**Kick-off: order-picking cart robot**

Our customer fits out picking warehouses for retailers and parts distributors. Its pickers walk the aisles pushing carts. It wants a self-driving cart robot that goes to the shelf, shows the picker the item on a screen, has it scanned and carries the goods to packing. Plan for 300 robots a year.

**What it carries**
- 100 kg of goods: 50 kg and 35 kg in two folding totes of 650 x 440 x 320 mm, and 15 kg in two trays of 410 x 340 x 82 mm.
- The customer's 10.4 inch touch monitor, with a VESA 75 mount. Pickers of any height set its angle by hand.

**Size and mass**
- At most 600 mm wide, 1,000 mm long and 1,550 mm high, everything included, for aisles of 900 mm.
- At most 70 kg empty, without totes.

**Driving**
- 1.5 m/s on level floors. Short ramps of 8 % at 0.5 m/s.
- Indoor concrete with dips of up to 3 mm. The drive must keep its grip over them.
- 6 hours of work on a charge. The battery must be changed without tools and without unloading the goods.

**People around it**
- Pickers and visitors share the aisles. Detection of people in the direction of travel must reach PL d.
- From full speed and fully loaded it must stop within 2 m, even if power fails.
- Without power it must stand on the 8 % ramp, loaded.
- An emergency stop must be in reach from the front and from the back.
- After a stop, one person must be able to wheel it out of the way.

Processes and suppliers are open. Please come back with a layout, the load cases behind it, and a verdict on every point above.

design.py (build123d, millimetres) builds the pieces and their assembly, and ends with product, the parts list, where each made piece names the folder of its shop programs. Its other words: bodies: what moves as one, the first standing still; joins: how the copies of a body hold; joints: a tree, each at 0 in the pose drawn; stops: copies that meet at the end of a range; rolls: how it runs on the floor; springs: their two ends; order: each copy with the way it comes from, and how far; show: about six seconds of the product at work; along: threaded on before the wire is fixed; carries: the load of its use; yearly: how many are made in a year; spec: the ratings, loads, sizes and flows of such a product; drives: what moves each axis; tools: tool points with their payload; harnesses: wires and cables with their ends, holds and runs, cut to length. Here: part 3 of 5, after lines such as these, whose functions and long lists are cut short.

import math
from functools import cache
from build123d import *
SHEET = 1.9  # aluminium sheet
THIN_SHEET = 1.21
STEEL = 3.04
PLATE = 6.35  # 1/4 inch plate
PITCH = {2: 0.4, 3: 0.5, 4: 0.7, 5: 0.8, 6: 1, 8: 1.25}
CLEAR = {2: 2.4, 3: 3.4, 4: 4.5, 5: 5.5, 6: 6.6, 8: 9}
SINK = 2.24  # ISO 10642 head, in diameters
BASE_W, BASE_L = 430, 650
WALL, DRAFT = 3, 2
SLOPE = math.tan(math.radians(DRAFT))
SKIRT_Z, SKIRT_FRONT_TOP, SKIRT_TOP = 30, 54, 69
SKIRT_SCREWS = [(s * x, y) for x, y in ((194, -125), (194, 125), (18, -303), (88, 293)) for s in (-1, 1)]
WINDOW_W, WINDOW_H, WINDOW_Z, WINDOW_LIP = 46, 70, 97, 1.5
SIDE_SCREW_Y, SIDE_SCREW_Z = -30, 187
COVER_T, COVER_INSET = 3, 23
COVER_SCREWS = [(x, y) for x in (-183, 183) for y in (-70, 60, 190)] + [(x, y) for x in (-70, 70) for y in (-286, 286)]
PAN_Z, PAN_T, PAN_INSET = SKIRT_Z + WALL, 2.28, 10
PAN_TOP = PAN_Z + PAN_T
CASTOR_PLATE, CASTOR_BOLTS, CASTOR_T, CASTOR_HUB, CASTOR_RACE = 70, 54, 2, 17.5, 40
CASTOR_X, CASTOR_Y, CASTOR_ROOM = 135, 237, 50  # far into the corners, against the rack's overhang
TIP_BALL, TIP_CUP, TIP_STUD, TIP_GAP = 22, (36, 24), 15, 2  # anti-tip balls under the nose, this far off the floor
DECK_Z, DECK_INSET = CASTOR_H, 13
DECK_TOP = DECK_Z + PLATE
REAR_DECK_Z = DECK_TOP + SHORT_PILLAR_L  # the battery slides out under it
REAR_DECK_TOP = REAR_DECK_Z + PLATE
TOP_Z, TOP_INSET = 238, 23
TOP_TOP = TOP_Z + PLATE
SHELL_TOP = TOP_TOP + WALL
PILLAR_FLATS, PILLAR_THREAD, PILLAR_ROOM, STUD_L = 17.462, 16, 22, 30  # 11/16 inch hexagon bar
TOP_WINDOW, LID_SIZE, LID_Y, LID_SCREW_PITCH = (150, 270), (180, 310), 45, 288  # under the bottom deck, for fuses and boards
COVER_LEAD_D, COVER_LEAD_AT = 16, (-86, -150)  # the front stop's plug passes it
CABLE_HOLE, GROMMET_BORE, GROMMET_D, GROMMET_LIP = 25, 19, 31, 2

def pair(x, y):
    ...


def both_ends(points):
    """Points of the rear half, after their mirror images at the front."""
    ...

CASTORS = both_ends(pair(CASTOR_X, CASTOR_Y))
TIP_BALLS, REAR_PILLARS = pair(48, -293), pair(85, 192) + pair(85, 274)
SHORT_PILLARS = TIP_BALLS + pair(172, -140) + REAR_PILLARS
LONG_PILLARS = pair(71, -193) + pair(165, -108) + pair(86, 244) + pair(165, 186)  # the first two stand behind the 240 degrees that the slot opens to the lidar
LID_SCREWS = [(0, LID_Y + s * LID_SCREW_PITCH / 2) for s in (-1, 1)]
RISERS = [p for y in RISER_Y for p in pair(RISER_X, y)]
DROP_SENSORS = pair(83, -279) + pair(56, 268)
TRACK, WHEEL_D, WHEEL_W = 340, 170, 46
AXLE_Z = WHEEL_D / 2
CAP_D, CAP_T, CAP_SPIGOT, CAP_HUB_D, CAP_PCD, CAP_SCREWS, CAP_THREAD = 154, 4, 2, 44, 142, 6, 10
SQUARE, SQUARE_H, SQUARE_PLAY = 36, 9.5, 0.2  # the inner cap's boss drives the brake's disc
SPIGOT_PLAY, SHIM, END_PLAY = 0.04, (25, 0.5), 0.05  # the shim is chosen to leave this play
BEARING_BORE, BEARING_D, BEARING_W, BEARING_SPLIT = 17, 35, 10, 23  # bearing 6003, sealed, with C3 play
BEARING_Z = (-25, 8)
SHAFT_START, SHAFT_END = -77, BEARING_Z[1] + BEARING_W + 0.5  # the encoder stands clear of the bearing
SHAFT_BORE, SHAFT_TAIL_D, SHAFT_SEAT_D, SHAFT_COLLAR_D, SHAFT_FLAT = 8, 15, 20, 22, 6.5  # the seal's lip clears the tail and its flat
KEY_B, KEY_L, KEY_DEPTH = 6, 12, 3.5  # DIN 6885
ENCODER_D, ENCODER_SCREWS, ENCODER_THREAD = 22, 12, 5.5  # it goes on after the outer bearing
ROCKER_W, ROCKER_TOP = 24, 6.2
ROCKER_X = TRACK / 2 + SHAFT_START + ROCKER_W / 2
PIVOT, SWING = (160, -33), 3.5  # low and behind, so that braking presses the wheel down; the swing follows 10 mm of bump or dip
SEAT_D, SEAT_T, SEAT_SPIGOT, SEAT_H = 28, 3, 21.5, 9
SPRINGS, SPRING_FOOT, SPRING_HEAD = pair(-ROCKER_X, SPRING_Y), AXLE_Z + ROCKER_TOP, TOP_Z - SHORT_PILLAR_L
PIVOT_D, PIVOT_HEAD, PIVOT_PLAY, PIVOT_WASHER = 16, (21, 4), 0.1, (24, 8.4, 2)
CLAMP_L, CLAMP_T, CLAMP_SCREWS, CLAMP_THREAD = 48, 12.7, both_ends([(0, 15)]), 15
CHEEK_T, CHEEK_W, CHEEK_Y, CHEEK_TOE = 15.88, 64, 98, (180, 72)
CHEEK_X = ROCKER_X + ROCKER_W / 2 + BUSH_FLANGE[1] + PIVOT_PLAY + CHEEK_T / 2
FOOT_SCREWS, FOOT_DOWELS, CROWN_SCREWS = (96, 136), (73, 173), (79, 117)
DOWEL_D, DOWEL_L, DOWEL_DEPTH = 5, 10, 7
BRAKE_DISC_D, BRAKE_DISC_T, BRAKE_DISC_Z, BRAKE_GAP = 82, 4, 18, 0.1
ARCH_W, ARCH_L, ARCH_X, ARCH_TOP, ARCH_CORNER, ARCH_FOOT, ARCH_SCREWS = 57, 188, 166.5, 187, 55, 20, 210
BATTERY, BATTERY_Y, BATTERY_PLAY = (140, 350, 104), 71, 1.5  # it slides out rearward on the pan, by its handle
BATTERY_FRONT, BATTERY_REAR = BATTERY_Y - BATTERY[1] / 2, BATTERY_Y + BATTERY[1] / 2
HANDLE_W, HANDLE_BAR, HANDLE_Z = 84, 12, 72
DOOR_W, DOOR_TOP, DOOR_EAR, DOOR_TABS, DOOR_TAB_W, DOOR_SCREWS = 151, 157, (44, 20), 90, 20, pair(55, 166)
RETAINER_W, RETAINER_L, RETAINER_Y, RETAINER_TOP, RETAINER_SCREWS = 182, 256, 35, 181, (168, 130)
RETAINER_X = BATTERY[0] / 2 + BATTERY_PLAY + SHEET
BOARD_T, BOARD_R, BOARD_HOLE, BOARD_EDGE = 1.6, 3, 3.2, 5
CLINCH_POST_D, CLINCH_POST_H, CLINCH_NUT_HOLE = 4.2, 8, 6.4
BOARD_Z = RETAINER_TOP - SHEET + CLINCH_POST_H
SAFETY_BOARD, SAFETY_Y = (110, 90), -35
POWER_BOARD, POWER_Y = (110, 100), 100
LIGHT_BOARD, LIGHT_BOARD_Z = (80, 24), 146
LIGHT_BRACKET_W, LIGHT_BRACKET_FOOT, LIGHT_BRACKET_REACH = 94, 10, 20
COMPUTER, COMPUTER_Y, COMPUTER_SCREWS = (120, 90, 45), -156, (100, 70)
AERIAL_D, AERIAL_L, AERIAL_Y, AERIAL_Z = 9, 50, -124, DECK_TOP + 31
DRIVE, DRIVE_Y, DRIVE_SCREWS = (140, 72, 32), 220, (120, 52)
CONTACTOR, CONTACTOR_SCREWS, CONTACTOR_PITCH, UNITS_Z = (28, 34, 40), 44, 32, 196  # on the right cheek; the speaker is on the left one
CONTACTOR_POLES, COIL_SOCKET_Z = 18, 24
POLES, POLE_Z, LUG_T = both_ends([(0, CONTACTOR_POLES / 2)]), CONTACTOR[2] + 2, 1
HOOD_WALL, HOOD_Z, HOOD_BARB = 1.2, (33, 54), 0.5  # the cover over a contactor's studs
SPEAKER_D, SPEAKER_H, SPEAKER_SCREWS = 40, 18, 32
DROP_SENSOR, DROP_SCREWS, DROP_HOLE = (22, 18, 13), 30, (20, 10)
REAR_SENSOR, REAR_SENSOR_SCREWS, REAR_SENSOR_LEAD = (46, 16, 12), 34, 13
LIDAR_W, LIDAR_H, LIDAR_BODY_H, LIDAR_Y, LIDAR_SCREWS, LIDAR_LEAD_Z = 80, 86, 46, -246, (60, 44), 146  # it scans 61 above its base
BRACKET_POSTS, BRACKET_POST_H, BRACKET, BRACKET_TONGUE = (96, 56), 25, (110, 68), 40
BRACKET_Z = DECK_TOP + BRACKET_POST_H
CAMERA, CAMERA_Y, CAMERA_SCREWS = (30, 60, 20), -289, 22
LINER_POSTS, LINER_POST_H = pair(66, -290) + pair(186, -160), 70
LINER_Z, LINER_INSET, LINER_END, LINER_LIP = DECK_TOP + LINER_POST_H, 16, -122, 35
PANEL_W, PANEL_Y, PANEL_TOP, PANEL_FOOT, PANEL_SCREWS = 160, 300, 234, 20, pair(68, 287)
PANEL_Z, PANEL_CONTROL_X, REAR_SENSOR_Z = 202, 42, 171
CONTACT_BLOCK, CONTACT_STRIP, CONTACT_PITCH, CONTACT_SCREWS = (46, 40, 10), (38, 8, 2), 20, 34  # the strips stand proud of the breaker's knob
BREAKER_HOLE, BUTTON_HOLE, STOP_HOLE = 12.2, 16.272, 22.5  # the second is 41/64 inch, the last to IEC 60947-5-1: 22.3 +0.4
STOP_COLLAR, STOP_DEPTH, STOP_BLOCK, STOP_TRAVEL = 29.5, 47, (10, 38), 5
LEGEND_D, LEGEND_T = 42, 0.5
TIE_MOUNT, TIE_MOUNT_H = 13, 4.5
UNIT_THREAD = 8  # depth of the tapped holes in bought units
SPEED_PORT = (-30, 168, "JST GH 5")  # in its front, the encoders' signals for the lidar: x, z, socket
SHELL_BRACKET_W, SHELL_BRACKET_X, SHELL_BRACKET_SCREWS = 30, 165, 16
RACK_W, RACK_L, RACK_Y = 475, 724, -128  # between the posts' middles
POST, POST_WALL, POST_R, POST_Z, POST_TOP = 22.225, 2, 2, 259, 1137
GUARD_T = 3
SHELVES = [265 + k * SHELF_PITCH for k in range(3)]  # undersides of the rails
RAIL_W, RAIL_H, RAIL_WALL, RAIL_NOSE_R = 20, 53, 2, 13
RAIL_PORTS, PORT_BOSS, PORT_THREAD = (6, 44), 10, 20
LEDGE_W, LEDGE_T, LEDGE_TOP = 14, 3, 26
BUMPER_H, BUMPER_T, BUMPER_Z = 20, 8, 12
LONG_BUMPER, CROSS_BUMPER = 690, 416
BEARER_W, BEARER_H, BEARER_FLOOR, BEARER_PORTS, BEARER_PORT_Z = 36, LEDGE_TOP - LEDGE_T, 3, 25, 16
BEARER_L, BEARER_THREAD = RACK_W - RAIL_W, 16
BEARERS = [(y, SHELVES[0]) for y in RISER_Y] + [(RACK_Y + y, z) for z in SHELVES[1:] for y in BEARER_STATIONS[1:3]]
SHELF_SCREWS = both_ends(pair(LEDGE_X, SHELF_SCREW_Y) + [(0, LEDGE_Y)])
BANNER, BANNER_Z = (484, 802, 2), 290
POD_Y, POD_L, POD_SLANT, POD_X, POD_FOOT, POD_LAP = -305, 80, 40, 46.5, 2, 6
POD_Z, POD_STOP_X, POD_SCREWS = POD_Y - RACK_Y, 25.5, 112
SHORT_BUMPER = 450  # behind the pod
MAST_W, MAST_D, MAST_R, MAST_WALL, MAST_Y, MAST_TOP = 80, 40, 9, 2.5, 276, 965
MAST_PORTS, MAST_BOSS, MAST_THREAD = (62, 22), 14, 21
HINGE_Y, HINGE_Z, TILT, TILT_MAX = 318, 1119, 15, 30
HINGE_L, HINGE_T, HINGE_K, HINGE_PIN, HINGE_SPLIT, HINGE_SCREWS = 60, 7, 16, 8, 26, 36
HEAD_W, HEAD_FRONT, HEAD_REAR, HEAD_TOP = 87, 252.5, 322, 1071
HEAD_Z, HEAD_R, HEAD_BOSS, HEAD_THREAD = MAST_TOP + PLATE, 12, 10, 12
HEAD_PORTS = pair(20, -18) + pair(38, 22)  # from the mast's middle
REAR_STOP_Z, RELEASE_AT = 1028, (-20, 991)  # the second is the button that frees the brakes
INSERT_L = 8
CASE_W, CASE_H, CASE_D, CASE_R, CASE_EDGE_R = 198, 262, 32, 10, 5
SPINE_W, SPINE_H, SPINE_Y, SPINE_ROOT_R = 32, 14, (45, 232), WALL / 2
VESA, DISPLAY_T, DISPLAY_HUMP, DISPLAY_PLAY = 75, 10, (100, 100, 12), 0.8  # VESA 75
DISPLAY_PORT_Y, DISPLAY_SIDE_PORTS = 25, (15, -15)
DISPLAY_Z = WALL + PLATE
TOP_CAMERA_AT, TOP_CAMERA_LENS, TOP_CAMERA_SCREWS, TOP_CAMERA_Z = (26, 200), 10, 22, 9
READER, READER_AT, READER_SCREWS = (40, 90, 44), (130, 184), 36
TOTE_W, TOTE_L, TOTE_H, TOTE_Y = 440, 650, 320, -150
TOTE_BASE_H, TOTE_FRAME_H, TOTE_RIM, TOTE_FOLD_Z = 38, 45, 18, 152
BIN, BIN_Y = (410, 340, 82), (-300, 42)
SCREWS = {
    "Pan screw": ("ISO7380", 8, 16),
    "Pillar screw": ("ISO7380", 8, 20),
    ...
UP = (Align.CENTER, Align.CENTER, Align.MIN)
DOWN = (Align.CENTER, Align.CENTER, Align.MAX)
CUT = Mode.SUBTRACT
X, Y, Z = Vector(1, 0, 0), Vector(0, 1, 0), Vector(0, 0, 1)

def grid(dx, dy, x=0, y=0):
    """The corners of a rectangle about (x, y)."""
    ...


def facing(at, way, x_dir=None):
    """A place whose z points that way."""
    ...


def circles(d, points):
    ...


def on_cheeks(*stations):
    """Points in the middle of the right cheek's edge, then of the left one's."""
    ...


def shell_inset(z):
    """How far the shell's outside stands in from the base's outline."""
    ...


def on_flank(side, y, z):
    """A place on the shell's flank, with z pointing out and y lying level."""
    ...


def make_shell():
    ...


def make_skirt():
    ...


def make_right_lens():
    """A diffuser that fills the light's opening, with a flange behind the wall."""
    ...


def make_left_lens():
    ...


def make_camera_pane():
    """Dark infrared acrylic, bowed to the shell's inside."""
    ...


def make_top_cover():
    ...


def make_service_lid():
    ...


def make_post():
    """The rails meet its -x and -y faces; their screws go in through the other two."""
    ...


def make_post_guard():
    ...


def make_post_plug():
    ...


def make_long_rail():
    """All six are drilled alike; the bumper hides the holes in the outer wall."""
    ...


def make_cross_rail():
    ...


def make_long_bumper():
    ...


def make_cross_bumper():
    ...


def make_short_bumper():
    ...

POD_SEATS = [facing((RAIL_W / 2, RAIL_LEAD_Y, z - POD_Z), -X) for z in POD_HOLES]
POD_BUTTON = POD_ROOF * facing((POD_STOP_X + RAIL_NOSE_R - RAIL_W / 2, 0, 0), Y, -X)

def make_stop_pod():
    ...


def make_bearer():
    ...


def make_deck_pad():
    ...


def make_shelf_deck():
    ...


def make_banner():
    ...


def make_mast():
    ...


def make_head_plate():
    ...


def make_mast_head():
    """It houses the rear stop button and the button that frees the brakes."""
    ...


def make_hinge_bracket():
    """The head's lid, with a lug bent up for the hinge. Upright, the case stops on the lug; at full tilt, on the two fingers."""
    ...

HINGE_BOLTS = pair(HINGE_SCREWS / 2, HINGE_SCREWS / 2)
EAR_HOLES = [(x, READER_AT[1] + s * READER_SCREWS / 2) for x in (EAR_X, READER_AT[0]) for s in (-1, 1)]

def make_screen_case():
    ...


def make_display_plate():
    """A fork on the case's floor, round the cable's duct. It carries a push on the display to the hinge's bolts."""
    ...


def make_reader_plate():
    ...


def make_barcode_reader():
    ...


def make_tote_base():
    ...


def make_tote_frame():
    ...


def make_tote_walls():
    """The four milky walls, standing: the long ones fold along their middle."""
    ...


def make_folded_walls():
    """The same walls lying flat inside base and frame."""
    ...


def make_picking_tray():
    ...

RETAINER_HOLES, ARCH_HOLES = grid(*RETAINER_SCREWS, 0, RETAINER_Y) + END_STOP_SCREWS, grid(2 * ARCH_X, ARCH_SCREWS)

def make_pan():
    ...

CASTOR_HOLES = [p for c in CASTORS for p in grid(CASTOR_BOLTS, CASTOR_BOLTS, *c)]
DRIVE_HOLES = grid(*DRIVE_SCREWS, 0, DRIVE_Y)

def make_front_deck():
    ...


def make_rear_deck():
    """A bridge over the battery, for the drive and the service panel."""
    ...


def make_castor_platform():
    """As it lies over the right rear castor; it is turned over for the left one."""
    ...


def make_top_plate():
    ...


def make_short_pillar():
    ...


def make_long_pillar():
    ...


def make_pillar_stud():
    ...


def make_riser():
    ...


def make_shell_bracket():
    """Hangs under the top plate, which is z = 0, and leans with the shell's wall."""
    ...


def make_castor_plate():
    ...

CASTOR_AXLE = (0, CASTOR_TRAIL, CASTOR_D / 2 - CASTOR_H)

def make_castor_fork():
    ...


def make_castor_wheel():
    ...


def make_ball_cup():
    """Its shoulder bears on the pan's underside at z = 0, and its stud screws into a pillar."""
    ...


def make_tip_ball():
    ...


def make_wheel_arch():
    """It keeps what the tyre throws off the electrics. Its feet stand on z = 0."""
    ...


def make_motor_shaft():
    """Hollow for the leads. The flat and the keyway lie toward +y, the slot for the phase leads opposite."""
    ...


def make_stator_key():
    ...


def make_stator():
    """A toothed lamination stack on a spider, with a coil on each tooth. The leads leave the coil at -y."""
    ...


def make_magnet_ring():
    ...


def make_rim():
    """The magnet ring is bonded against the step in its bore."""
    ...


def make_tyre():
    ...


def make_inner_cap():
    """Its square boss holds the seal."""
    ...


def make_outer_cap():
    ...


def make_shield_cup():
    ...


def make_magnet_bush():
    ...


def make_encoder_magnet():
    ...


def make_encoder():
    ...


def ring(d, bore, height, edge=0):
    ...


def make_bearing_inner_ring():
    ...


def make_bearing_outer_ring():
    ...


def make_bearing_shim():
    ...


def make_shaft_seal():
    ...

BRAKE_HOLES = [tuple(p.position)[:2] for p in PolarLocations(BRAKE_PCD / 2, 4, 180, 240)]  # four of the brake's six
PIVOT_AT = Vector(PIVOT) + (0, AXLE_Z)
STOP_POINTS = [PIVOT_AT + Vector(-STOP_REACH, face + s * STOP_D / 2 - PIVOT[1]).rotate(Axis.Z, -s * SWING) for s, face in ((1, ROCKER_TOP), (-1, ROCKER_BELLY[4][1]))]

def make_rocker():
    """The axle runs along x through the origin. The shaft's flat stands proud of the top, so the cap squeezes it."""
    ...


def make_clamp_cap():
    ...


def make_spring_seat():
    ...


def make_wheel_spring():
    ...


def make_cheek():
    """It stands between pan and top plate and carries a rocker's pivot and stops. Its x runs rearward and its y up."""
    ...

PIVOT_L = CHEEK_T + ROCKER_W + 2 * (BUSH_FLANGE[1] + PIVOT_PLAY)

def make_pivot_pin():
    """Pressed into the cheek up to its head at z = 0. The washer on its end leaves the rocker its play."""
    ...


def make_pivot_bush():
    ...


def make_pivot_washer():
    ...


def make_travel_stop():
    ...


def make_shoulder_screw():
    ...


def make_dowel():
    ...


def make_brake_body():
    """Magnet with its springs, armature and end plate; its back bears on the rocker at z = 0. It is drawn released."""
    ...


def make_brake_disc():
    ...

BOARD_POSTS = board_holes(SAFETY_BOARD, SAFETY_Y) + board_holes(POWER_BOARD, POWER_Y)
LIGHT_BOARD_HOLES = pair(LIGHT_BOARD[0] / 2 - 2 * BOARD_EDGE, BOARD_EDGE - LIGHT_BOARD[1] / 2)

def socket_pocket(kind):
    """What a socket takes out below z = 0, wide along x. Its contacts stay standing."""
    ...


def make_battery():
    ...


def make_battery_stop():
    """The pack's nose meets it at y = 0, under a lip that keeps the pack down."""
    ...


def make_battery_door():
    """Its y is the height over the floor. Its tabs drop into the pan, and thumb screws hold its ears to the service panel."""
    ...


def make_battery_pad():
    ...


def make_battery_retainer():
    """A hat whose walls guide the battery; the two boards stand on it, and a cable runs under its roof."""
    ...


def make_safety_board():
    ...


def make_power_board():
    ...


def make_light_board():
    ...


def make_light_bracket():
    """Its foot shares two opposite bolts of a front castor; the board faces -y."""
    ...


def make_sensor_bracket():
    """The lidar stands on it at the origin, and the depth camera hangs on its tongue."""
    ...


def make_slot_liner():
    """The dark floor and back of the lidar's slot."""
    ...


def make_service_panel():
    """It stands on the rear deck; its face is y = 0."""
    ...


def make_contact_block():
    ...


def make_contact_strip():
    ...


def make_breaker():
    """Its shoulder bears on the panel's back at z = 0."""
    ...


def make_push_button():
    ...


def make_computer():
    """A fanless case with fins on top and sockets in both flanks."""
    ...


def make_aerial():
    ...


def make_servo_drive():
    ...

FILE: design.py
def make_contactor():
    """Two M5 studs on top carry the current; the socket at the back is for the coil and the mirror contact."""
    with BuildPart() as contactor:
        Box(*CONTACTOR, align=UP)
        fillet(contactor.edges().filter_by(Axis.Z), 5)
        with BuildSketch():
            SlotCenterToCenter(CONTACTOR_SCREWS, 12, rotation=90)
        extrude(amount=3)
        with GridLocations(0, CONTACTOR_SCREWS, 1, 2):
            Hole(CLEAR[4] / 2)
        with Locations((0, 0, CONTACTOR[2])):
            Box(CONTACTOR[0] - 4, 1.5, 9, align=UP)  # barrier
            with GridLocations(0, CONTACTOR_POLES, 1, 2):
                Cylinder(5, 2, align=UP)
                Cylinder(2.5, 10, align=UP)
        with Locations(facing((0, CONTACTOR[1] / 2, COIL_SOCKET_Z), Y, X)):
            add(socket_pocket("JST XH 4"), mode=CUT)
        with Locations(*[(s * CONTACTOR[0] / 2, 0, HOOD_Z[0]) for s in (-1, 1)]):  # grooves for the cover's barbs
            Box(2 * HOOD_BARB + 0.2, CONTACTOR_POLES + 0.4, 2, align=UP, mode=CUT)
    return contactor.part


def make_terminal_cover():
    """It snaps over studs, nuts and lugs; the wires leave through a slot at each end."""
    w, l, _ = CONTACTOR
    with BuildPart() as cover:
        with BuildSketch(Plane.XY.offset(HOOD_Z[0])):
            RectangleRounded(w + 2 * HOOD_WALL, l + 2 * HOOD_WALL, 5 + HOOD_WALL)
        extrude(amount=HOOD_Z[1] - HOOD_Z[0])
        offset(amount=-HOOD_WALL, openings=cover.faces().sort_by(Axis.Z)[0])
        Box(w - 6, 2 * l, POLE_Z + 7, align=UP, mode=CUT)
        with BuildSketch(Plane.XZ):
            for s in (-1, 1):
                Polygon((s * w / 2, HOOD_Z[0]), (s * w / 2, HOOD_Z[0] + 2), (s * (w / 2 - HOOD_BARB), HOOD_Z[0] + 2), align=None)
        extrude(amount=CONTACTOR_POLES / 2, both=True)
    return cover.part


def make_speaker():
    """It sounds through a hole in the cheek."""
    with BuildPart() as speaker:
        with BuildSketch():
            RectangleRounded(SPEAKER_D, SPEAKER_D, 4)
            add(circles(CLEAR[3], grid(SPEAKER_SCREWS, SPEAKER_SCREWS)), mode=CUT)
        extrude(amount=2)
        Cone(SPEAKER_D / 2 - 1, 11, 10, align=UP)
        Cylinder(11, SPEAKER_H, align=UP)
        Cone(SPEAKER_D / 2 - 4, 5, 6, align=UP, mode=CUT)
    return speaker.part


def make_lidar():
    with BuildPart() as lidar:
        with BuildSketch():
            RectangleRounded(LIDAR_W, LIDAR_W, 5)
        extrude(amount=LIDAR_BODY_H)
        with Locations((0, 0, LIDAR_BODY_H)):
            Cone(LIDAR_W / 2 - 2, LIDAR_W / 2 - 4, LIDAR_H - LIDAR_BODY_H, align=UP)
        fillet(lidar.edges().sort_by(Axis.Z)[-1], 3)
        with GridLocations(*LIDAR_SCREWS, 2, 2):
            Cylinder(5 / 2, UNIT_THREAD, align=UP, mode=CUT)
    return lidar.part


def make_depth_camera():
    with BuildPart() as camera:
        with BuildSketch():
            SlotOverall(CAMERA[1], CAMERA[0], rotation=90)
        extrude(amount=CAMERA[2])
        with Locations((0, 0, CAMERA[2])):
            with GridLocations(0, 17, 1, 3):  # two imagers and the projector
                Hole(5, 1.5)
        with GridLocations(0, CAMERA_SCREWS, 1, 2):
            Cylinder(3 / 2, UNIT_THREAD, align=UP, mode=CUT)
        with Locations(facing((0, 0, 0), -Z, X)):
            add(socket_pocket("USB-C"), mode=CUT)
    return camera.part


def make_drop_sensor():
    with BuildPart() as sensor:
        Box(*DROP_SENSOR, align=UP)
        fillet(sensor.edges().filter_by(Axis.Z), 3)
        with BuildSketch():
            SlotCenterToCenter(DROP_SCREWS, 8)
        extrude(amount=2)
        with GridLocations(DROP_SCREWS, 0, 2, 1):
            Hole(CLEAR[3] / 2)
        with GridLocations(10, 0, 2, 1):  # lenses
            Cylinder(4, 1, align=UP, mode=CUT)
    return sensor.part


def make_rear_sensor():
    with BuildPart() as sensor:
        with BuildSketch():
            SlotOverall(*REAR_SENSOR[:2])
        extrude(amount=REAR_SENSOR[2])
        with Locations((0, 0, REAR_SENSOR[2])):
            with GridLocations(11, 0, 3, 1):  # lenses
                Hole(4, 1)
        with GridLocations(REAR_SENSOR_SCREWS, 0, 2, 1):
            Cylinder(3 / 2, UNIT_THREAD, align=UP, mode=CUT)
        with Locations(facing((0, 0, 0), -Z, X)):
            add(socket_pocket("JST PH 3"), mode=CUT)
    return sensor.part


def make_display():
    with BuildPart() as display:
        Box(*DISPLAY_HUMP, align=UP)
        with BuildSketch(Plane.XY.offset(DISPLAY_HUMP[2])):
            RectangleRounded(CASE_W - 2 * (WALL + DISPLAY_PLAY), CASE_H - 2 * (WALL + DISPLAY_PLAY), CASE_R - WALL)
        extrude(amount=DISPLAY_T)
        with Locations((0, 0, DISPLAY_HUMP[2] + DISPLAY_T)):
            Box(158, 211, 1, mode=CUT)  # 10.4 inch active area
        with GridLocations(VESA, VESA, 2, 2):
            Cylinder(4 / 2, UNIT_THREAD, align=UP, mode=CUT)
        with Locations(facing((0, DISPLAY_PORT_Y, 0), -Z, X)):
            add(socket_pocket("USB-C"), mode=CUT)
        with Locations(*[facing((DISPLAY_HUMP[0] / 2, y, DISPLAY_HUMP[2] / 2), X, Y) for y in DISPLAY_SIDE_PORTS]):
            add(socket_pocket("JST GH 5"), mode=CUT)
    return display.part


def make_top_camera():
    with BuildPart() as camera:
        Box(20, TOP_CAMERA_SCREWS + 8, BOARD_T, align=UP)
        Box(18, 14, 5, align=UP)
        Cylinder(TOP_CAMERA_LENS / 2, TOP_CAMERA_Z - 1, align=DOWN)
        with GridLocations(0, TOP_CAMERA_SCREWS, 1, 2):
            Hole(CLEAR[2] / 2)
    return camera.part


# ================================================================ stop buttons and hinge
def make_stop_body():
    with BuildPart() as body:
        Cylinder(STOP_COLLAR / 2, 11, align=UP)
        fillet(body.edges().group_by(Axis.Z)[-1], 1.2)
        Cylinder(22 / 2, 13, align=DOWN)
        with Locations((0, 0, 11)):
            Cylinder(9.15, 12, mode=CUT)  # the head's stem slides here
    return body.part


def make_stop_head():
    with BuildPart() as head:
        with Locations((0, 0, 39)):
            Cylinder(20, 19, align=DOWN)
        fillet(head.edges().group_by(Axis.Z)[-1], 9.5)
        fillet(head.edges().group_by(Axis.Z)[0], 1.5)
        with Locations((0, 0, 10)):
            Cylinder(9, 20, align=UP)
    return head.part


def make_stop_nut():
    with BuildPart() as nut:
        Cylinder(14.5, 6, align=DOWN)
        with PolarLocations(14.5, 12):
            Hole(1.5)
        Hole(22 / 2)
    return nut.part


def make_stop_contacts():
    with BuildPart() as contacts:
        with BuildSketch(Plane.XY.offset(-13)):  # coupling on the body's end
            RectangleRounded(STOP_COLLAR, STOP_COLLAR, 2)
        extrude(amount=-6)
        with Locations((0, 0, -STOP_DEPTH)):
            with GridLocations(STOP_BLOCK[0], 0, 2, 1):
                Box(STOP_BLOCK[0] - 0.3, STOP_BLOCK[1], STOP_DEPTH - 19, align=UP)
        with Locations((0, 0, 8 - STOP_DEPTH)):
            with GridLocations(*STOP_BLOCK, 2, 2):
                Box(4.5, 12, 4.5, mode=CUT)  # the wires go in at the blocks' ends
    return contacts.part


def make_stop_legend():
    return ring(LEGEND_D, STOP_HOLE, LEGEND_T)


def leaf_seats(side):
    return [facing((x, HINGE_K / 2 - HINGE_T, z), -Y) for x, z in pair(HINGE_SCREWS / 2, side * HINGE_SCREWS / 2)]


def hinge_leaf(side, *knuckles):
    """The pin runs along x through the origin; each knuckle reaches from low to high along it."""
    inner = HINGE_K / 2 + 0.3
    with BuildPart() as leaf:
        with Locations((0, (HINGE_K - HINGE_T) / 2, side * (HINGE_L / 2 + inner) / 2)):
            Box(HINGE_L, HINGE_T, HINGE_L / 2 - inner)
        fillet(leaf.edges().filter_by(Axis.Y).sort_by(lambda e: side * e.center().Z)[-2:], 3)
        for low, high in knuckles:
            with Locations(((low + high) / 2, (HINGE_K - HINGE_T) / 2, side * (inner + 1) / 2)):
                Box(high - low, HINGE_T, inner + 1)
            with Locations(facing(((low + high) / 2, 0, 0), (1, 0, 0))):
                Cylinder(HINGE_K / 2, high - low)
                Cylinder(HINGE_PIN / 2 + 0.02, high - low, mode=CUT)
        with Locations(*leaf_seats(side)):
            CounterSinkHole(6.4 / 2, SINK * 6 / 2, counter_sink_angle=90)
    return leaf.part


def make_hinge_fixed_leaf():
    return hinge_leaf(-1, (-HINGE_L / 2, -HINGE_SPLIT / 2 - 0.1), (HINGE_SPLIT / 2 + 0.1, HINGE_L / 2))


def make_hinge_moving_leaf():
    return hinge_leaf(1, (-HINGE_SPLIT / 2, HINGE_SPLIT / 2))


def make_hinge_pin():
    with BuildPart() as pin:
        Cylinder(HINGE_PIN / 2, HINGE_L - 1, rotation=(0, 90, 0))
    return pin.part


# ================================================================ small standard parts
KEY_SIZE = {"ISO4762": {2: 1.5, 3: 2.5, 4: 3, 5: 4, 6: 5, 8: 6}, "ISO7380": {3: 2, 4: 2.5, 5: 3, 6: 4, 8: 5}, "ISO10642": {4: 2.5, 6: 4}, "TAPPING": {2.2: 1.5}}
HEAD_D = {"ISO4762": {2: 3.8, 3: 5.5, 4: 7, 5: 8.5, 6: 10, 8: 13}, "ISO7380": {3: 5.7, 4: 7.6, 5: 9.5, 6: 10.5, 8: 14}, "TAPPING": {2.2: 4.2}}


def make_screw(standard, d, length):
    with BuildPart() as screw:
        Cylinder(d / 2, length, align=DOWN)
        chamfer(screw.edges().sort_by(Axis.Z)[0], min(0.12 * d, 0.6))
        if standard == "ISO10642":
            top = 0
            Cone(d / 2, SINK * d / 2, (SINK - 1) * d / 2, align=DOWN)
        elif standard == "ISO7380":
            top, r = 0.55 * d, HEAD_D[standard][d] / 2
            with BuildSketch(Plane.XZ):
                with BuildLine():
                    Polyline((0.4 * r, top), (0, top), (0, 0), (r, 0), (r, 0.15 * top))
                    ThreePointArc((r, 0.15 * top), (0.75 * r, 0.66 * top), (0.4 * r, top))
                make_face()
            revolve(axis=Axis.Z)
        else:
            top = d if standard == "ISO4762" else 0.8 * d
            Cylinder(HEAD_D[standard][d] / 2, top, align=UP)
            chamfer(screw.edges().sort_by(Axis.Z)[-1], 0.09 * d)
        with BuildSketch(Plane.XY.offset(top)):
            RegularPolygon(KEY_SIZE[standard][d] / 2, 6, major_radius=False)
        extrude(amount=-0.35 * d, mode=CUT)
    return screw.part


def make_thumb_screw():
    with BuildPart() as screw:
        Cylinder(20 / 2, 4, align=UP)
        chamfer(screw.edges().filter_by(GeomType.CIRCLE), 0.5)
        with PolarLocations(20 / 2, 57):  # straight knurl
            Box(0.6, 0.6, 8, rotation=(0, 0, 45), mode=CUT)
        Cylinder(5 / 2, 10, align=DOWN)
        chamfer(screw.edges().sort_by(Axis.Z)[0], 0.5)
    return screw.part


def make_nut(d, flats, height, collar=0):
    with BuildPart() as nut:
        with BuildSketch():
            RegularPolygon(flats / 2, 6, major_radius=False)
        extrude(amount=height)
        Cylinder(0.45 * flats, height + collar, align=UP)
        Hole(d / 2)
    return nut.part


def make_standoff(height):
    """M4, with a stud below and a thread above."""
    with BuildPart() as standoff:
        with BuildSketch():
            RegularPolygon(7 / 2, 6, major_radius=False)
        extrude(amount=height)
        Cylinder(4 / 2, UNIT_THREAD, align=DOWN)
        with Locations((0, 0, height)):
            Hole(4 / 2, UNIT_THREAD)
    return standoff.part


def make_clinch_post():
    return ring(CLINCH_POST_D, 3, CLINCH_POST_H)


def make_clinch_nut():
    with BuildPart() as nut:
        Cylinder(8.7 / 2, 2, align=UP)
        Cylinder(CLINCH_NUT_HOLE / 2, 0.9, align=DOWN)
        Hole(5 / 2)
    return nut.part


def make_insert(d):
    with BuildPart() as insert:
        Cylinder((d + 1) / 2, INSERT_L, align=DOWN)
        Hole(d / 2)
    return insert.part


def make_grommet():
    with BuildPart() as grommet:
        with Locations((0, 0, -GROMMET_LIP), (0, 0, PLATE)):
            Cylinder(GROMMET_D / 2, GROMMET_LIP, align=UP)
        fillet(grommet.edges().filter_by(GeomType.CIRCLE), 0.8)
        Cylinder(CABLE_HOLE / 2, PLATE, align=UP)
        Hole(GROMMET_BORE / 2)
    return grommet.part


def make_tie_mount():
    """An adhesive saddle. The cable lies along x, and the tie passes under the bridge."""
    with BuildPart() as mount:
        with BuildSketch():
            RectangleRounded(TIE_MOUNT, TIE_MOUNT, 2)
        extrude(amount=1.5)
        Box(8, 5, TIE_MOUNT_H, align=UP)
        with Locations((0, 0, 1.5)):
            Box(4.5, 5, 1.8, align=UP, mode=CUT)
    return mount.part


# ================================================================ places
def above(points, z):
    return [Location((x, y, z)) for x, y in points]


def below(points, z):
    return [facing((x, y, z), -Z, X) for x, y in points]


def within(frames, places):
    return [frame * place for frame in frames for place in places]


def upright(at, out):
    """The place of a rack profile whose x points out and whose y points up."""
    return facing(at, out.cross(Z), out)


def placed(piece, places):
    return [place * piece for place in places]


def screws(name, places):
    return placed(make_screw(*SCREWS[name]), places)


SIDES = {"right": 1, "left": -1}  # as seen from the front
WHEELS = [facing((s * TRACK / 2, 0, AXLE_Z), X * s, Y * s) for s in SIDES.values()]
ROCKERS = [Location((s * ROCKER_X, 0, AXLE_Z)) for s in SIDES.values()]
PLATFORMS = [Location((0, 0, DECK_Z)), facing((0, 0, DECK_TOP), -Z, -X)]
SPRING_SEATS = above(SPRINGS, SPRING_FOOT) + below(SPRINGS, SPRING_HEAD)
BRAKES = within(WHEELS, [Pos(0, 0, SHAFT_START + ROCKER_W)])

PIVOTS = [facing((s * (CHEEK_X + CHEEK_T / 2), PIVOT_AT.X, PIVOT_AT.Y), X * s) for s in SIDES.values()]
TRAVEL_STOPS = [facing((s * (CHEEK_X - CHEEK_T / 2), at.X, at.Y), X * -s) for s in SIDES.values() for at in STOP_POINTS]
CONTACTORS = [facing((CHEEK_X + CHEEK_T / 2, CHEEK_Y, UNITS_Z + s * CONTACTOR_PITCH / 2), X, -Z) for s in (-1, 1)]
SPEAKER = facing((-CHEEK_X - CHEEK_T / 2, CHEEK_Y, UNITS_Z), -X, Y + Z)
DROPS = above(DROP_SENSORS[:2], DECK_TOP) + above(DROP_SENSORS[2:], REAR_DECK_TOP)
INNER_FACES, OUTER_FACES = within(WHEELS, below([(0, 0)], -WHEEL_W / 2)), within(WHEELS, above([(0, 0)], WHEEL_W / 2))
BEARINGS = within(WHEELS, [Pos(0, 0, BEARING_Z[0]), Pos(0, 0, BEARING_Z[1] + END_PLAY)])
CAP_HOLES = [tuple(p.position)[:2] for p in PolarLocations(CAP_PCD / 2, CAP_SCREWS)]
UNDER_BRACKET = (1, 2, 4, 7)  # the castor bolts that also hold a light bracket
LIGHT_BRACKETS = [Location((s * CASTOR_X, -CASTOR_Y, DECK_TOP), s * 45) for s in SIDES.values()]
LIGHT_BOARDS = within(LIGHT_BRACKETS, [facing((0, SHEET - LIGHT_BRACKET_REACH - CLINCH_POST_H, LIGHT_BOARD_Z - DECK_TOP), -Y, X)])
FLANK_SCREWS = [on_flank(s, SIDE_SCREW_Y, SIDE_SCREW_Z) for s in SIDES.values()]
PANE = facing((0, shell_inset(WINDOW_Z) + WALL - BASE_L / 2, WINDOW_Z), (0, 1, -SLOPE), X)
PANEL = facing((0, PANEL_Y, PANEL_Z), Y, -X)
DOOR = facing((0, PANEL_Y, 0), Y, -X)
REAR_EYE = facing((0, PANEL_Y, REAR_SENSOR_Z), Y, -X)
RELEASE = facing((RELEASE_AT[0], HEAD_REAR, RELEASE_AT[1]), Y, -X)
LOW_CAMERA = facing((0, CAMERA_Y, WINDOW_Z), -Y, X)
MAST_END, LID = above([(0, MAST_Y)], MAST_TOP) + above([(0, MAST_Y)], HEAD_TOP)
HINGE = Location((0, HINGE_Y, HINGE_Z))
TILTED = HINGE * Rot(TILT, 0, 0)
SCREEN = TILTED * facing((0, HINGE_K / 2, 0), Y, -X)
DISPLAY = SCREEN * Pos(0, CASE_H / 2, DISPLAY_Z)
TOP_CAMERA = SCREEN * Pos(*TOP_CAMERA_AT, TOP_CAMERA_Z)
READER_SEAT = SCREEN * Pos(*READER_AT)
CORNERS = [Location((x * RACK_W / 2, RACK_Y + y * RACK_L / 2, POST_Z), 90 * k) for k, (x, y) in enumerate(((1, 1), (-1, 1), (-1, -1), (1, -1)))]
CORNER_SCREWS = [facing(way * (POST_WALL - POST / 2) + Z * (z + port - POST_Z), way) for way in (X, Y) for z in SHELVES for port in RAIL_PORTS]
LONG_RAILS = [upright((s * RACK_W / 2, RACK_Y, z), X * s) for z in SHELVES for s in (1, -1)]
CROSS_RAILS = [upright((0, RACK_Y + s * RACK_L / 2, z), Y * s) for z in SHELVES for s in (1, -1)]
LOAD_Z = [z + LEDGE_TOP + SHEET for z in SHELVES]
POD = LONG_RAILS[-1] * Pos(0, 0, POD_Z)
STOP_SEATS = [POD * POD_BUTTON, facing((0, HEAD_REAR, REAR_STOP_Z), Y, Z)]
STOPS = within(STOP_SEATS, [Pos(0, 0, LEGEND_T)])
LUGS = (1, 2, 1, 1)  # under each contactor's nut: the drive's stud also takes the precharge


def spot(frame, x, y, z):
    return (frame * Pos(x, y, z)).position


def way_out(place):
    return place.z_axis.direction


# Tie mounts: the copy that each is stuck on, and its place, with x along the cable.
MOUNTS = {}
for k, (side, s) in enumerate(SIDES.items(), 1):
    MOUNTS |= {
        f"{side} front wall": ("Battery retainer-1", facing((s * RETAINER_X, -75, 162), X * s, -Z)),
        f"{side} front deck": ("Front deck-1", facing((s * 135, -140, DECK_TOP), Z, -Y)),
        f"{side} front corner": ("Front deck-1", facing((s * 96, -224, DECK_TOP), Z, -Y)),
        f"{side} shoulder": ("Battery retainer-1", facing((s * 61, 32, RETAINER_TOP), Z, Y)),
        f"{side} shoulder end": ("Battery retainer-1", facing((s * 61, 156, RETAINER_TOP), Z, Y)),
        f"{side} tail": ("Servo drive-1", facing((s * 62, 245, REAR_DECK_TOP + DRIVE[2]), Z, Y)),
        f"{side} rocker": (f"Rocker-{k}", facing((s * (ROCKER_X - ROCKER_W / 2), 102, 80), X * -s, Y)),
        f"{side} cheek": (f"Cheek-{k}", facing((s * CHEEK_X, CHEEK_Y + CHEEK_W / 2, UNITS_Z), Y, X * s)),
        f"{side} motor end": ("Battery retainer-1", facing((s * RETAINER_X, 150, 125), X * s, Z)),
    }
MOUNTS |= {
    "line tie": ("Cheek-1", facing((CHEEK_X, CHEEK_Y + CHEEK_W / 2, UNITS_Z + 24), Y, X)),
    "load tie": ("Cheek-1", facing((CHEEK_X, CHEEK_Y + CHEEK_W / 2, UNITS_Z - 22), Y, X)),
    "precharge tie": ("Cheek-1", facing((CHEEK_X, CHEEK_Y + CHEEK_W / 2, UNITS_Z - 40), Y, X)),
    "speed rear": ("Battery retainer-1", facing((SPEED_PORT[0], 115, RETAINER_TOP - SHEET), -Z, -Y)),
    "speed middle": ("Battery retainer-1", facing((SPEED_PORT[0], 20, RETAINER_TOP - SHEET), -Z, -Y)),
    "speed front": ("Battery retainer-1", facing((SPEED_PORT[0], -64, RETAINER_TOP - SHEET), -Z, -Y)),
    "stop pod": ("Stop pod-1", POD * facing((POD_X - WALL, 32, -25), -X, Y)),
    "stop plate": ("Top plate-1", facing((-44, -106, TOP_Z), -Z, X + Y * 2)),
    "stop cover": ("Top cover-1", facing((-160, COVER_LEAD_AT[1], SHELL_TOP + COVER_T), Z, X)),
    "supply high": ("Battery retainer-1", facing((RETAINER_X, 5, 155), X, -Y)),
    "supply low": ("Battery retainer-1", facing((RETAINER_X, -80, 110), X, -Y)),
    "data front": ("Battery retainer-1", facing((-RETAINER_X, -35, 145), -X, Y)),
    "data middle": ("Battery retainer-1", facing((-RETAINER_X, 55, 160), -X, Y)),
    "data rear": ("Top plate-1", facing((-92, 172, TOP_Z), -Z, X + Y)),
    "data foot": ("Top plate-1", facing((8, 222, TOP_Z), -Z, Y)),
    "stop side": ("Top plate-1", facing((-86, 110, TOP_Z), -Z, Y)),
    "stop window": ("Top plate-1", facing((-22, 220, TOP_Z), -Z, Y)),
    "data head": ("Mast head-1", facing((6, HEAD_FRONT + WALL, 1042), Y, Z)),
    "stop head": ("Mast head-1", facing((-6, HEAD_FRONT + WALL, 1002), Y, Z)),
    "camera": ("Front deck-1", facing((63, -244, DECK_TOP), Z, X)),
    "data spine": ("Screen case-1", SCREEN * facing((0, 66, WALL - SPINE_H), Z, Y)),
}

if __name__ == "__main__":
    assembly = Compound(children=[
        Location((0, 0, PAN_Z)) * make_pan(),  # Pan-1
        Location((0, 0, DECK_Z)) * make_front_deck(),  # Front deck-1
        Location((0, 0, REAR_DECK_Z)) * make_rear_deck(),  # Rear deck-1
        *placed(make_castor_platform(), PLATFORMS),  # Castor platform
        Location((0, 0, TOP_Z)) * make_top_plate(),  # Top plate-1
        *placed(make_short_pillar(), above(SHORT_PILLARS, PAN_TOP) + above(REAR_PILLARS, DECK_TOP) + above(SPRINGS, SPRING_HEAD)),  # Short pillar
        *placed(make_pillar_stud(), above(REAR_PILLARS, DECK_Z + (PLATE + STUD_L) / 2)),  # Pillar stud
        *placed(make_long_pillar(), within(above(LONG_PILLARS, DECK_TOP), [Rot(0, 0, 30)])),  # Long pillar
        *screws("Pan screw", below(SHORT_PILLARS[2:] + on_cheeks(*FOOT_SCREWS), PAN_Z)),  # Pan screw
        *screws("Pillar screw", below(LONG_PILLARS, DECK_Z)),  # Pillar screw
        *screws("Pillar screw", above(SHORT_PILLARS[:4], DECK_TOP) + above(REAR_PILLARS, REAR_DECK_TOP)),  # Pillar screw
        *screws("Pillar screw", above(LONG_PILLARS + on_cheeks(*CROWN_SCREWS) + SPRINGS, TOP_TOP)),  # Pillar screw
        *placed(make_riser(), above(RISERS, TOP_TOP)),  # Riser
        *screws("Riser screw", below(RISERS, TOP_Z)),  # Riser screw

        *placed(make_castor_plate(), above(CASTORS, DECK_Z)),  # Castor plate
        *placed(make_castor_fork(), above(CASTORS, DECK_Z)),  # Castor fork
        *placed(make_castor_wheel(), within(above(CASTORS, DECK_Z), [facing(X * s * CASTOR_HUB / 2 + CASTOR_AXLE, X) for s in (-1, 1)])),  # Castor wheel
        *screws("Castor bolt", [Location((*p, DECK_TOP + SHEET * (k in UNDER_BRACKET))) for k, p in enumerate(CASTOR_HOLES)]),  # Castor bolt
        *placed(make_nut(6, 10, 5.2, 1.8), below(CASTOR_HOLES, DECK_Z - CASTOR_T)),  # Castor nut
        *placed(make_ball_cup(), above(TIP_BALLS, PAN_Z)),  # Ball cup
        *placed(make_tip_ball(), above(TIP_BALLS, TIP_GAP + TIP_BALL / 2)),  # Tip ball

        *placed(make_motor_shaft(), WHEELS),  # Motor shaft
        *placed(make_stator_key(), within(WHEELS, [facing((0, SHAFT_SEAT_D / 2 - KEY_DEPTH, 0), Y, Z)])),  # Stator key
        *placed(make_stator(), WHEELS),  # Stator
        *placed(make_bearing_inner_ring(), BEARINGS),  # Bearing inner ring
        *placed(make_bearing_outer_ring(), BEARINGS),  # Bearing outer ring
        *placed(make_bearing_shim(), within(BEARINGS[1::2], [Pos(0, 0, BEARING_W)])),  # Bearing shim
        *placed(make_encoder(), within(WHEELS, [Pos(0, 0, SHAFT_END)])),  # Encoder
        *screws("Encoder screw", within(WHEELS, above(pair(ENCODER_SCREWS / 2, 0), SHAFT_END + BOARD_T))),  # Encoder screw
        *placed(make_rim(), WHEELS),  # Rim
        *placed(make_tyre(), WHEELS),  # Tyre
        *placed(make_magnet_ring(), WHEELS),  # Magnet ring
        *placed(make_inner_cap(), INNER_FACES),  # Inner cap
        *placed(make_outer_cap(), OUTER_FACES),  # Outer cap
        *screws("Motor cap screw", within(INNER_FACES + OUTER_FACES, above(CAP_HOLES, CAP_T))),  # Motor cap screw
        *placed(make_shaft_seal(), within(INNER_FACES, below([(0, 0)], CAP_T + SQUARE_H))),  # Shaft seal
        *placed(make_shield_cup(), OUTER_FACES),  # Shield cup
        *placed(make_magnet_bush(), OUTER_FACES),  # Magnet bush
        *placed(make_encoder_magnet(), OUTER_FACES),  # Encoder magnet

        *placed(make_cheek(), [facing((s * CHEEK_X - CHEEK_T / 2, 0, 0), X, Y) for s in SIDES.values()]),  # Cheek
        *placed(make_dowel(), below(on_cheeks(*FOOT_DOWELS), PAN_TOP + DOWEL_DEPTH) + above(on_cheeks(CHEEK_Y), TOP_Z - DOWEL_DEPTH)),  # Dowel
        *placed(make_pivot_pin(), PIVOTS),  # Pivot pin
        *placed(make_pivot_washer(), within(PIVOTS, below([(0, 0)], -PIVOT_L))),  # Pivot washer
        *screws("Pivot screw", within(PIVOTS, below([(0, 0)], -PIVOT_L - PIVOT_WASHER[2]))),  # Pivot screw
        *placed(make_shoulder_screw(), TRAVEL_STOPS),  # Shoulder screw
        *placed(make_travel_stop(), TRAVEL_STOPS),  # Travel stop
        *placed(make_rocker(), ROCKERS),  # Rocker
        *placed(make_pivot_bush(), within(ROCKERS, [facing((s * ROCKER_W / 2, *PIVOT), X * s) for s in (-1, 1)])),  # Pivot bush
        *placed(make_clamp_cap(), within(ROCKERS, [Pos(0, 0, SHAFT_FLAT)])),  # Clamp cap
        *screws("Clamp screw", within(ROCKERS, above(CLAMP_SCREWS, SHAFT_FLAT + CLAMP_T))),  # Clamp screw
        *placed(make_spring_seat(), SPRING_SEATS),  # Spring seat
        *screws("Seat screw", within(SPRING_SEATS, [Pos(0, 0, SEAT_H)])),  # Seat screw
        *placed(make_wheel_spring(), above(SPRINGS, SPRING_FOOT + SEAT_T)),  # Wheel spring
        *placed(make_brake_body(), BRAKES),  # Brake body
        *placed(make_brake_disc(), within(BRAKES, [Pos(0, 0, BRAKE_DISC_Z)])),  # Brake disc
        *screws("Brake screw", within(BRAKES, below(BRAKE_HOLES, -ROCKER_W))),  # Brake screw
        *placed(make_wheel_arch(), above(pair(ARCH_X, 0), PAN_TOP)),  # Wheel arch
        *screws("Arch screw", above(ARCH_HOLES, PAN_TOP + THIN_SHEET)),  # Arch screw

        Location((0, BATTERY_Y, PAN_TOP)) * make_battery(),  # Battery-1
        Location((0, BATTERY_FRONT, PAN_TOP)) * make_battery_stop(),  # Battery stop-1
        DOOR * make_battery_door(),  # Battery door-1
        facing((0, PANEL_Y, HANDLE_Z), -Y, X) * make_battery_pad(),  # Battery pad-1
        *placed(make_thumb_screw(), within([DOOR], above(DOOR_SCREWS, SHEET)) + above(LID_SCREWS, TOP_TOP + COVER_T)),  # Thumb screw
        Location((0, RETAINER_Y, PAN_TOP)) * make_battery_retainer(),  # Battery retainer-1
        *screws("Retainer screw", above(RETAINER_HOLES, PAN_TOP + SHEET)),  # Retainer screw
        *placed(make_clinch_post(), above(BOARD_POSTS, BOARD_Z - CLINCH_POST_H) + within(LIGHT_BOARDS, above(LIGHT_BOARD_HOLES, -CLINCH_POST_H))),  # Clinch post
        Location((0, SAFETY_Y, BOARD_Z)) * make_safety_board(),  # Safety board-1
        Location((0, POWER_Y, BOARD_Z)) * make_power_board(),  # Power board-1
        *placed(make_light_bracket(), LIGHT_BRACKETS),  # Light bracket
        *placed(make_light_board(), LIGHT_BOARDS),  # Light board
        *screws("Board screw", above(BOARD_POSTS, BOARD_Z + BOARD_T) + within(LIGHT_BOARDS, above(LIGHT_BOARD_HOLES, BOARD_T))),  # Board screw
        Location((0, COMPUTER_Y, DECK_TOP)) * make_computer(),  # Computer-1
        *placed(make_aerial(), [facing((s * COMPUTER[0] / 2, AERIAL_Y, AERIAL_Z), X * s) for s in (1, -1)]),  # Aerial
        Location((0, DRIVE_Y, REAR_DECK_TOP)) * make_servo_drive(),  # Servo drive-1
        *screws("Unit screw", below(grid(*COMPUTER_SCREWS, 0, COMPUTER_Y), DECK_Z)),  # Unit screw
        *screws("Drive screw", below(DRIVE_HOLES, REAR_DECK_Z)),  # Drive screw
        *placed(make_contactor(), CONTACTORS),  # Contactor
        *screws("Contactor screw", within(CONTACTORS, above(both_ends([(0, CONTACTOR_SCREWS / 2)]), 3))),  # Contactor screw
        *placed(make_nut(5, 8, 4.7), [stud * Pos(0, 0, n * LUG_T) for stud, n in zip(within(CONTACTORS, above(POLES, POLE_Z)), LUGS)]),  # Terminal nut
        *placed(make_terminal_cover(), CONTACTORS),  # Terminal cover
        SPEAKER * make_speaker(),  # Speaker-1
        *placed(make_drop_sensor(), DROPS),  # Drop sensor
        REAR_EYE * make_rear_sensor(),  # Rear sensor-1
        *placed(make_standoff(BRACKET_POST_H), above(grid(*BRACKET_POSTS, 0, LIDAR_Y), DECK_TOP)),  # Lidar standoff
        Location((0, LIDAR_Y, BRACKET_Z)) * make_sensor_bracket(),  # Sensor bracket-1
        Location((0, LIDAR_Y, BRACKET_Z + SHEET)) * make_lidar(),  # Lidar-1
        *screws("Lidar screw", below(grid(*LIDAR_SCREWS, 0, LIDAR_Y), BRACKET_Z)),  # Lidar screw
        LOW_CAMERA * make_depth_camera(),  # Depth camera-1
        *screws("Sensor screw", within(DROPS, above(pair(DROP_SCREWS / 2, 0), 2))),  # Sensor screw
        *screws("Sensor screw", within([SPEAKER], above(grid(SPEAKER_SCREWS, SPEAKER_SCREWS), 2))),  # Sensor screw
        *screws("Sensor screw", within([LOW_CAMERA], below(both_ends([(0, CAMERA_SCREWS / 2)]), -SHEET))),  # Sensor screw
        *screws("Sensor screw", within([PANEL], below(pair(CONTACT_SCREWS / 2, 0), -SHEET))),  # Sensor screw
        *screws("Sensor screw", within([REAR_EYE], below(pair(REAR_SENSOR_SCREWS / 2, 0), -SHEET))),  # Sensor screw
        *placed(make_standoff(LINER_POST_H), above(LINER_POSTS, DECK_TOP)),  # Liner standoff
        Location((0, 0, LINER_Z)) * make_slot_liner(),  # Slot liner-1
        *screws("Bracket screw", above(grid(*BRACKET_POSTS, 0, LIDAR_Y), BRACKET_Z + SHEET) + above(LINER_POSTS, LINER_Z + SHEET)),  # Bracket screw
        Location((0, PANEL_Y, REAR_DECK_TOP)) * make_service_panel(),  # Service panel-1
        *screws("Panel screw", above(PANEL_SCREWS, REAR_DECK_TOP + SHEET)),  # Panel screw
        PANEL * make_contact_block(),  # Contact block-1
        *placed(make_contact_strip(), within([PANEL], above(both_ends([(0, CONTACT_PITCH / 2)]), CONTACT_BLOCK[2]))),  # Contact strip
        PANEL * Pos(-PANEL_CONTROL_X, 0, -SHEET) * make_breaker(),  # Breaker-1
        PANEL * Pos(-PANEL_CONTROL_X, 0, 0) * make_nut(12, 15, 2.5),  # Breaker nut-1
        PANEL * Pos(PANEL_CONTROL_X, 0, 0) * make_push_button(),  # Start button-1
        PANEL * Pos(PANEL_CONTROL_X, 0, -SHEET - 3) * make_nut(16, 18, 3),  # Start button nut-1
        RELEASE * make_push_button(),  # Release button-1
        RELEASE * Pos(0, 0, -WALL - 3) * make_nut(16, 18, 3),  # Release button nut-1
        *placed(make_stop_legend(), STOP_SEATS),  # Stop legend
        *placed(make_stop_body(), STOPS),  # Stop body
        *placed(make_stop_head(), STOPS),  # Stop head
        *placed(make_stop_nut(), within(STOP_SEATS, [Pos(0, 0, -WALL)])),  # Stop nut
        *placed(make_stop_contacts(), STOPS),  # Stop contacts
        *placed(make_tie_mount(), [place for _, place in MOUNTS.values()]),  # Tie mount

        Location() * make_shell(),  # Shell-1
        Location() * make_right_lens(),  # Right lens-1
        Location() * make_left_lens(),  # Left lens-1
        PANE * make_camera_pane(),  # Camera pane-1
        *placed(make_shell_bracket(), [facing((s * SHELL_BRACKET_X, SIDE_SCREW_Y, TOP_Z), Z, X * s) for s in SIDES.values()]),  # Shell bracket
        *screws("Bracket screw", below(grid(2 * SHELL_BRACKET_X, SHELL_BRACKET_SCREWS, 0, SIDE_SCREW_Y), TOP_Z - SHEET)),  # Bracket screw
        *placed(make_clinch_nut(), within(FLANK_SCREWS, below([(0, 0)], -WALL - SHEET))),  # Clinch nut
        *screws("Shell screw", FLANK_SCREWS),  # Shell screw
        Location((0, 0, SHELL_TOP)) * make_top_cover(),  # Top cover-1
        *screws("Cover screw", above(COVER_SCREWS, SHELL_TOP + COVER_T)),  # Cover screw
        Location((0, LID_Y, TOP_TOP)) * make_service_lid(),  # Service lid-1
        Location() * make_skirt(),  # Skirt-1
        *screws("Skirt screw", below(SKIRT_SCREWS, SKIRT_Z)),  # Skirt screw

        Location((0, MAST_Y, TOP_TOP)) * make_mast(),  # Mast-1
        MAST_END * make_head_plate(),  # Head plate-1
        Location((0, MAST_Y, HEAD_Z)) * make_mast_head(),  # Mast head-1
        *screws("Head plate screw", within([MAST_END], below(HEAD_PORTS, 0))),  # Head plate screw
        *screws("Mast screw", below(grid(*MAST_PORTS, 0, MAST_Y), TOP_Z) + above(grid(*MAST_PORTS, 0, MAST_Y), HEAD_Z)),  # Mast screw
        LID * make_hinge_bracket(),  # Hinge bracket-1
        *placed(make_grommet(), [Location((0, MAST_Y, z)) for z in (TOP_Z, MAST_TOP, HEAD_TOP)]),  # Grommet
        *screws("Head screw", within([LID], above(HEAD_PORTS, PLATE))),  # Head screw
        HINGE * make_hinge_fixed_leaf(),  # Hinge fixed leaf-1
        HINGE * make_hinge_pin(),  # Hinge pin-1
        TILTED * make_hinge_moving_leaf(),  # Hinge moving leaf-1
        *screws("Hinge screw", within([HINGE], leaf_seats(-1))),  # Hinge screw
        *screws("Case bolt", within([TILTED], leaf_seats(1))),  # Case bolt
        SCREEN * make_screen_case(),  # Screen case-1
        SCREEN * Pos(0, 0, WALL) * make_display_plate(),  # Display plate-1
        *placed(make_nut(6, 10, 5.2, 1.8), within([SCREEN], above(HINGE_BOLTS, DISPLAY_Z))),  # Case nut
        *placed(make_insert(4), within([SCREEN], below(EAR_HOLES[:2], 0))),  # Reader insert
        SCREEN * Pos(0, 0, -STEEL) * make_reader_plate(),  # Reader plate-1
        *screws("Reader screw", within([SCREEN], below(EAR_HOLES, -STEEL))),  # Reader screw
        DISPLAY * make_display(),  # Display-1
        *screws("Display screw", within([DISPLAY], below(grid(VESA, VESA), -DISPLAY_Z))),  # Display screw
        TOP_CAMERA * make_top_camera(),  # Top camera-1
        *screws("Top camera screw", within([TOP_CAMERA], above(both_ends([(0, TOP_CAMERA_SCREWS / 2)]), BOARD_T))),  # Top camera screw
        READER_SEAT * make_barcode_reader(),  # Barcode reader-1

        *placed(make_post(), CORNERS),  # Post
        *placed(make_post_guard(), CORNERS),  # Post guard
        *placed(make_post_plug(), within(CORNERS, [Pos(0, 0, POST_TOP - POST_Z)])),  # Post plug
        *screws("Corner screw", within(CORNERS, CORNER_SCREWS)),  # Corner screw
        *placed(make_long_rail(), LONG_RAILS),  # Long rail
        *placed(make_cross_rail(), CROSS_RAILS),  # Cross rail
        *placed(make_long_bumper(), within(LONG_RAILS[:-1], [Pos(RAIL_W / 2, BUMPER_Z)])),  # Long bumper
        LONG_RAILS[-1] * Pos(RAIL_W / 2, BUMPER_Z, (LONG_BUMPER - SHORT_BUMPER) / 2) * make_short_bumper(),  # Short bumper-1
        POD * make_stop_pod(),  # Stop pod-1
        *placed(make_insert(4), within([POD], POD_SEATS)),  # Pod insert
        *screws("Pod screw", within(within([POD], POD_SEATS), [Pos(0, 0, RAIL_WALL)])),  # Pod screw
        CROSS_RAILS[1] * Pos(RAIL_W / 2, BUMPER_Z) * make_cross_bumper(),  # Cross bumper-1
        *placed(make_bearer(), [upright((0, y, z), Y) for y, z in BEARERS]),  # Bearer
        *screws("Bearer screw", [facing((s * (BEARER_L / 2 + RAIL_WALL), y + port, z + BEARER_PORT_Z), X * s) for s in (1, -1) for y, z in BEARERS for port, _ in pair(BEARER_PORTS / 2, 0)]),  # Bearer screw
        *placed(make_deck_pad(), [Location((0, y, z + BEARER_H)) for y, z in BEARERS]),  # Deck pad
        *placed(make_shelf_deck(), [Location((0, RACK_Y, z + LEDGE_TOP)) for z in SHELVES]),  # Shelf deck
        *placed(make_clinch_nut(), within([Location((0, RACK_Y, z)) for z in SHELVES[1:]], below(SHELF_SCREWS, LEDGE_TOP - LEDGE_T))),  # Clinch nut
        *placed(make_clinch_nut(), below(RETAINER_HOLES + ARCH_HOLES, PAN_Z) + above(SKIRT_SCREWS, PAN_TOP) + within([DOOR], below(DOOR_SCREWS, -SHEET))),  # Clinch nut
        *screws("Shelf screw", [Location((x, RACK_Y + y, z)) for z in LOAD_Z[1:] for x, y in SHELF_SCREWS]),  # Shelf screw
        *screws("Rack screw", above(RISERS, SHELVES[0] + BEARER_FLOOR)),  # Rack screw

        facing((0, RACK_Y - (RACK_L + POST) / 2 - GUARD_T, BANNER_Z + BANNER[1] / 2), -Y, X) * make_banner(),  # Banner-1

        *placed(make_tote_base(), [Location((0, TOTE_Y, z)) for z in LOAD_Z[:2]]),  # Tote base
        Location((0, TOTE_Y, LOAD_Z[0] + 9)) * make_folded_walls(),  # Folded walls-1
        Location((0, TOTE_Y, LOAD_Z[1] + TOTE_BASE_H)) * make_tote_walls(),  # Tote walls-1
        *placed(make_tote_frame(), [Location((0, TOTE_Y, z)) for z in (LOAD_Z[0] + TOTE_BASE_H, LOAD_Z[1] + TOTE_H - TOTE_FRAME_H)]),  # Tote frame
        *placed(make_picking_tray(), above([(0, y) for y in BIN_Y], LOAD_Z[2])),  # Picking tray
    ])


# ================================================================ bill of materials
def made(name, material, finish, **more):
    return {name: {"folder": name.lower().replace(" ", "_"), "material": material, "finish": finish, **more}}


def unit(name, bought, material, finish, grams, **more):
    return {name: {"bought": bought, "material": material, "finish": finish, "grams": grams, **more}}


def tapped(d, points, start=0, end=UNIT_THREAD, pitch=None, male=False):
    return [{"male": male, "d": d, "pitch": pitch or PITCH[d], "from": [x, y, start], "to": [x, y, end]} for x, y in points]


def standoff_threads(height):
    return tapped(4, [(0, 0)], 0, -UNIT_THREAD, male=True) + tapped(4, [(0, 0)], height, height - UNIT_THREAD)


BAR, FOLDING, EXTRUDED = "aluminium 6061-T6", "aluminium 5052-H32", "aluminium 6063-T6"
BRIGHT, BLACK, DARK = "aluminium", "#1d1e20 paint", "#232426 plastic"
GREEN, BLUE, MILKY = "#74b33a plastic", "#1670c8 plastic", "#d5d9de plastic"
CASTOR = "low twin-wheel swivel castor for guided vehicles, top plate 70 x 70, two wheels 63 x 16 polyurethane, offset 15, ball bearings, 80 kg"
BALL_UNIT = "ball transfer unit, 22 mm steel ball, cup 36 with an M8 stud, for running ball down, 130 kg"
BRAKE = "slim spring-applied brake 96 x 25 for a 36 square hub, 10 N m, released by 24 V 20 W and held by 5 W, with leads"
MOTOR = "frameless outer-rotor servo motor 130 x 30, 27 slots, 30 poles, 24 V 150 W, 6 N m rated, 16 N m peak"
STOP_BUTTON = "emergency stop switch, 40 mm mushroom for a 22.3 hole, twist to release, two NC blocks 24 V 3 A"
TORQUE_HINGE = "three-knuckle friction torque hinge 60 x 60, 5 N m, for M6"
DOCK = "dock charging contact block, 2 poles, 30 V 20 A"
MAIN_BREAKER = "push-pull thermal circuit breaker and main switch, 32 V DC 30 A, M12 neck"
PUSH_BUTTON = "stainless push button M16, momentary, one NO contact 3 A"
TOTE = "folding tote 650 x 440 x 320, 75 litres"
ORIGIN = [(0, 0)]

PIECES = {
    **made("Pan", "mild steel S235", BLACK),
    **made("Front deck", BAR, BRIGHT),
    **made("Rear deck", BAR, BRIGHT),
    **made("Top plate", BAR, BRIGHT),
    **made("Short pillar", BAR, BRIGHT),
    **made("Long pillar", BAR, "black anodised"),
    **made("Riser", "free-cutting steel 11SMnPb30", "zinc steel"),
    **made("Motor shaft", "steel C45", "steel"),
    **made("Rim", BAR, BRIGHT),
    **made("Tyre", "TPU", "black rubber"),
    **made("Inner cap", BAR, BRIGHT),
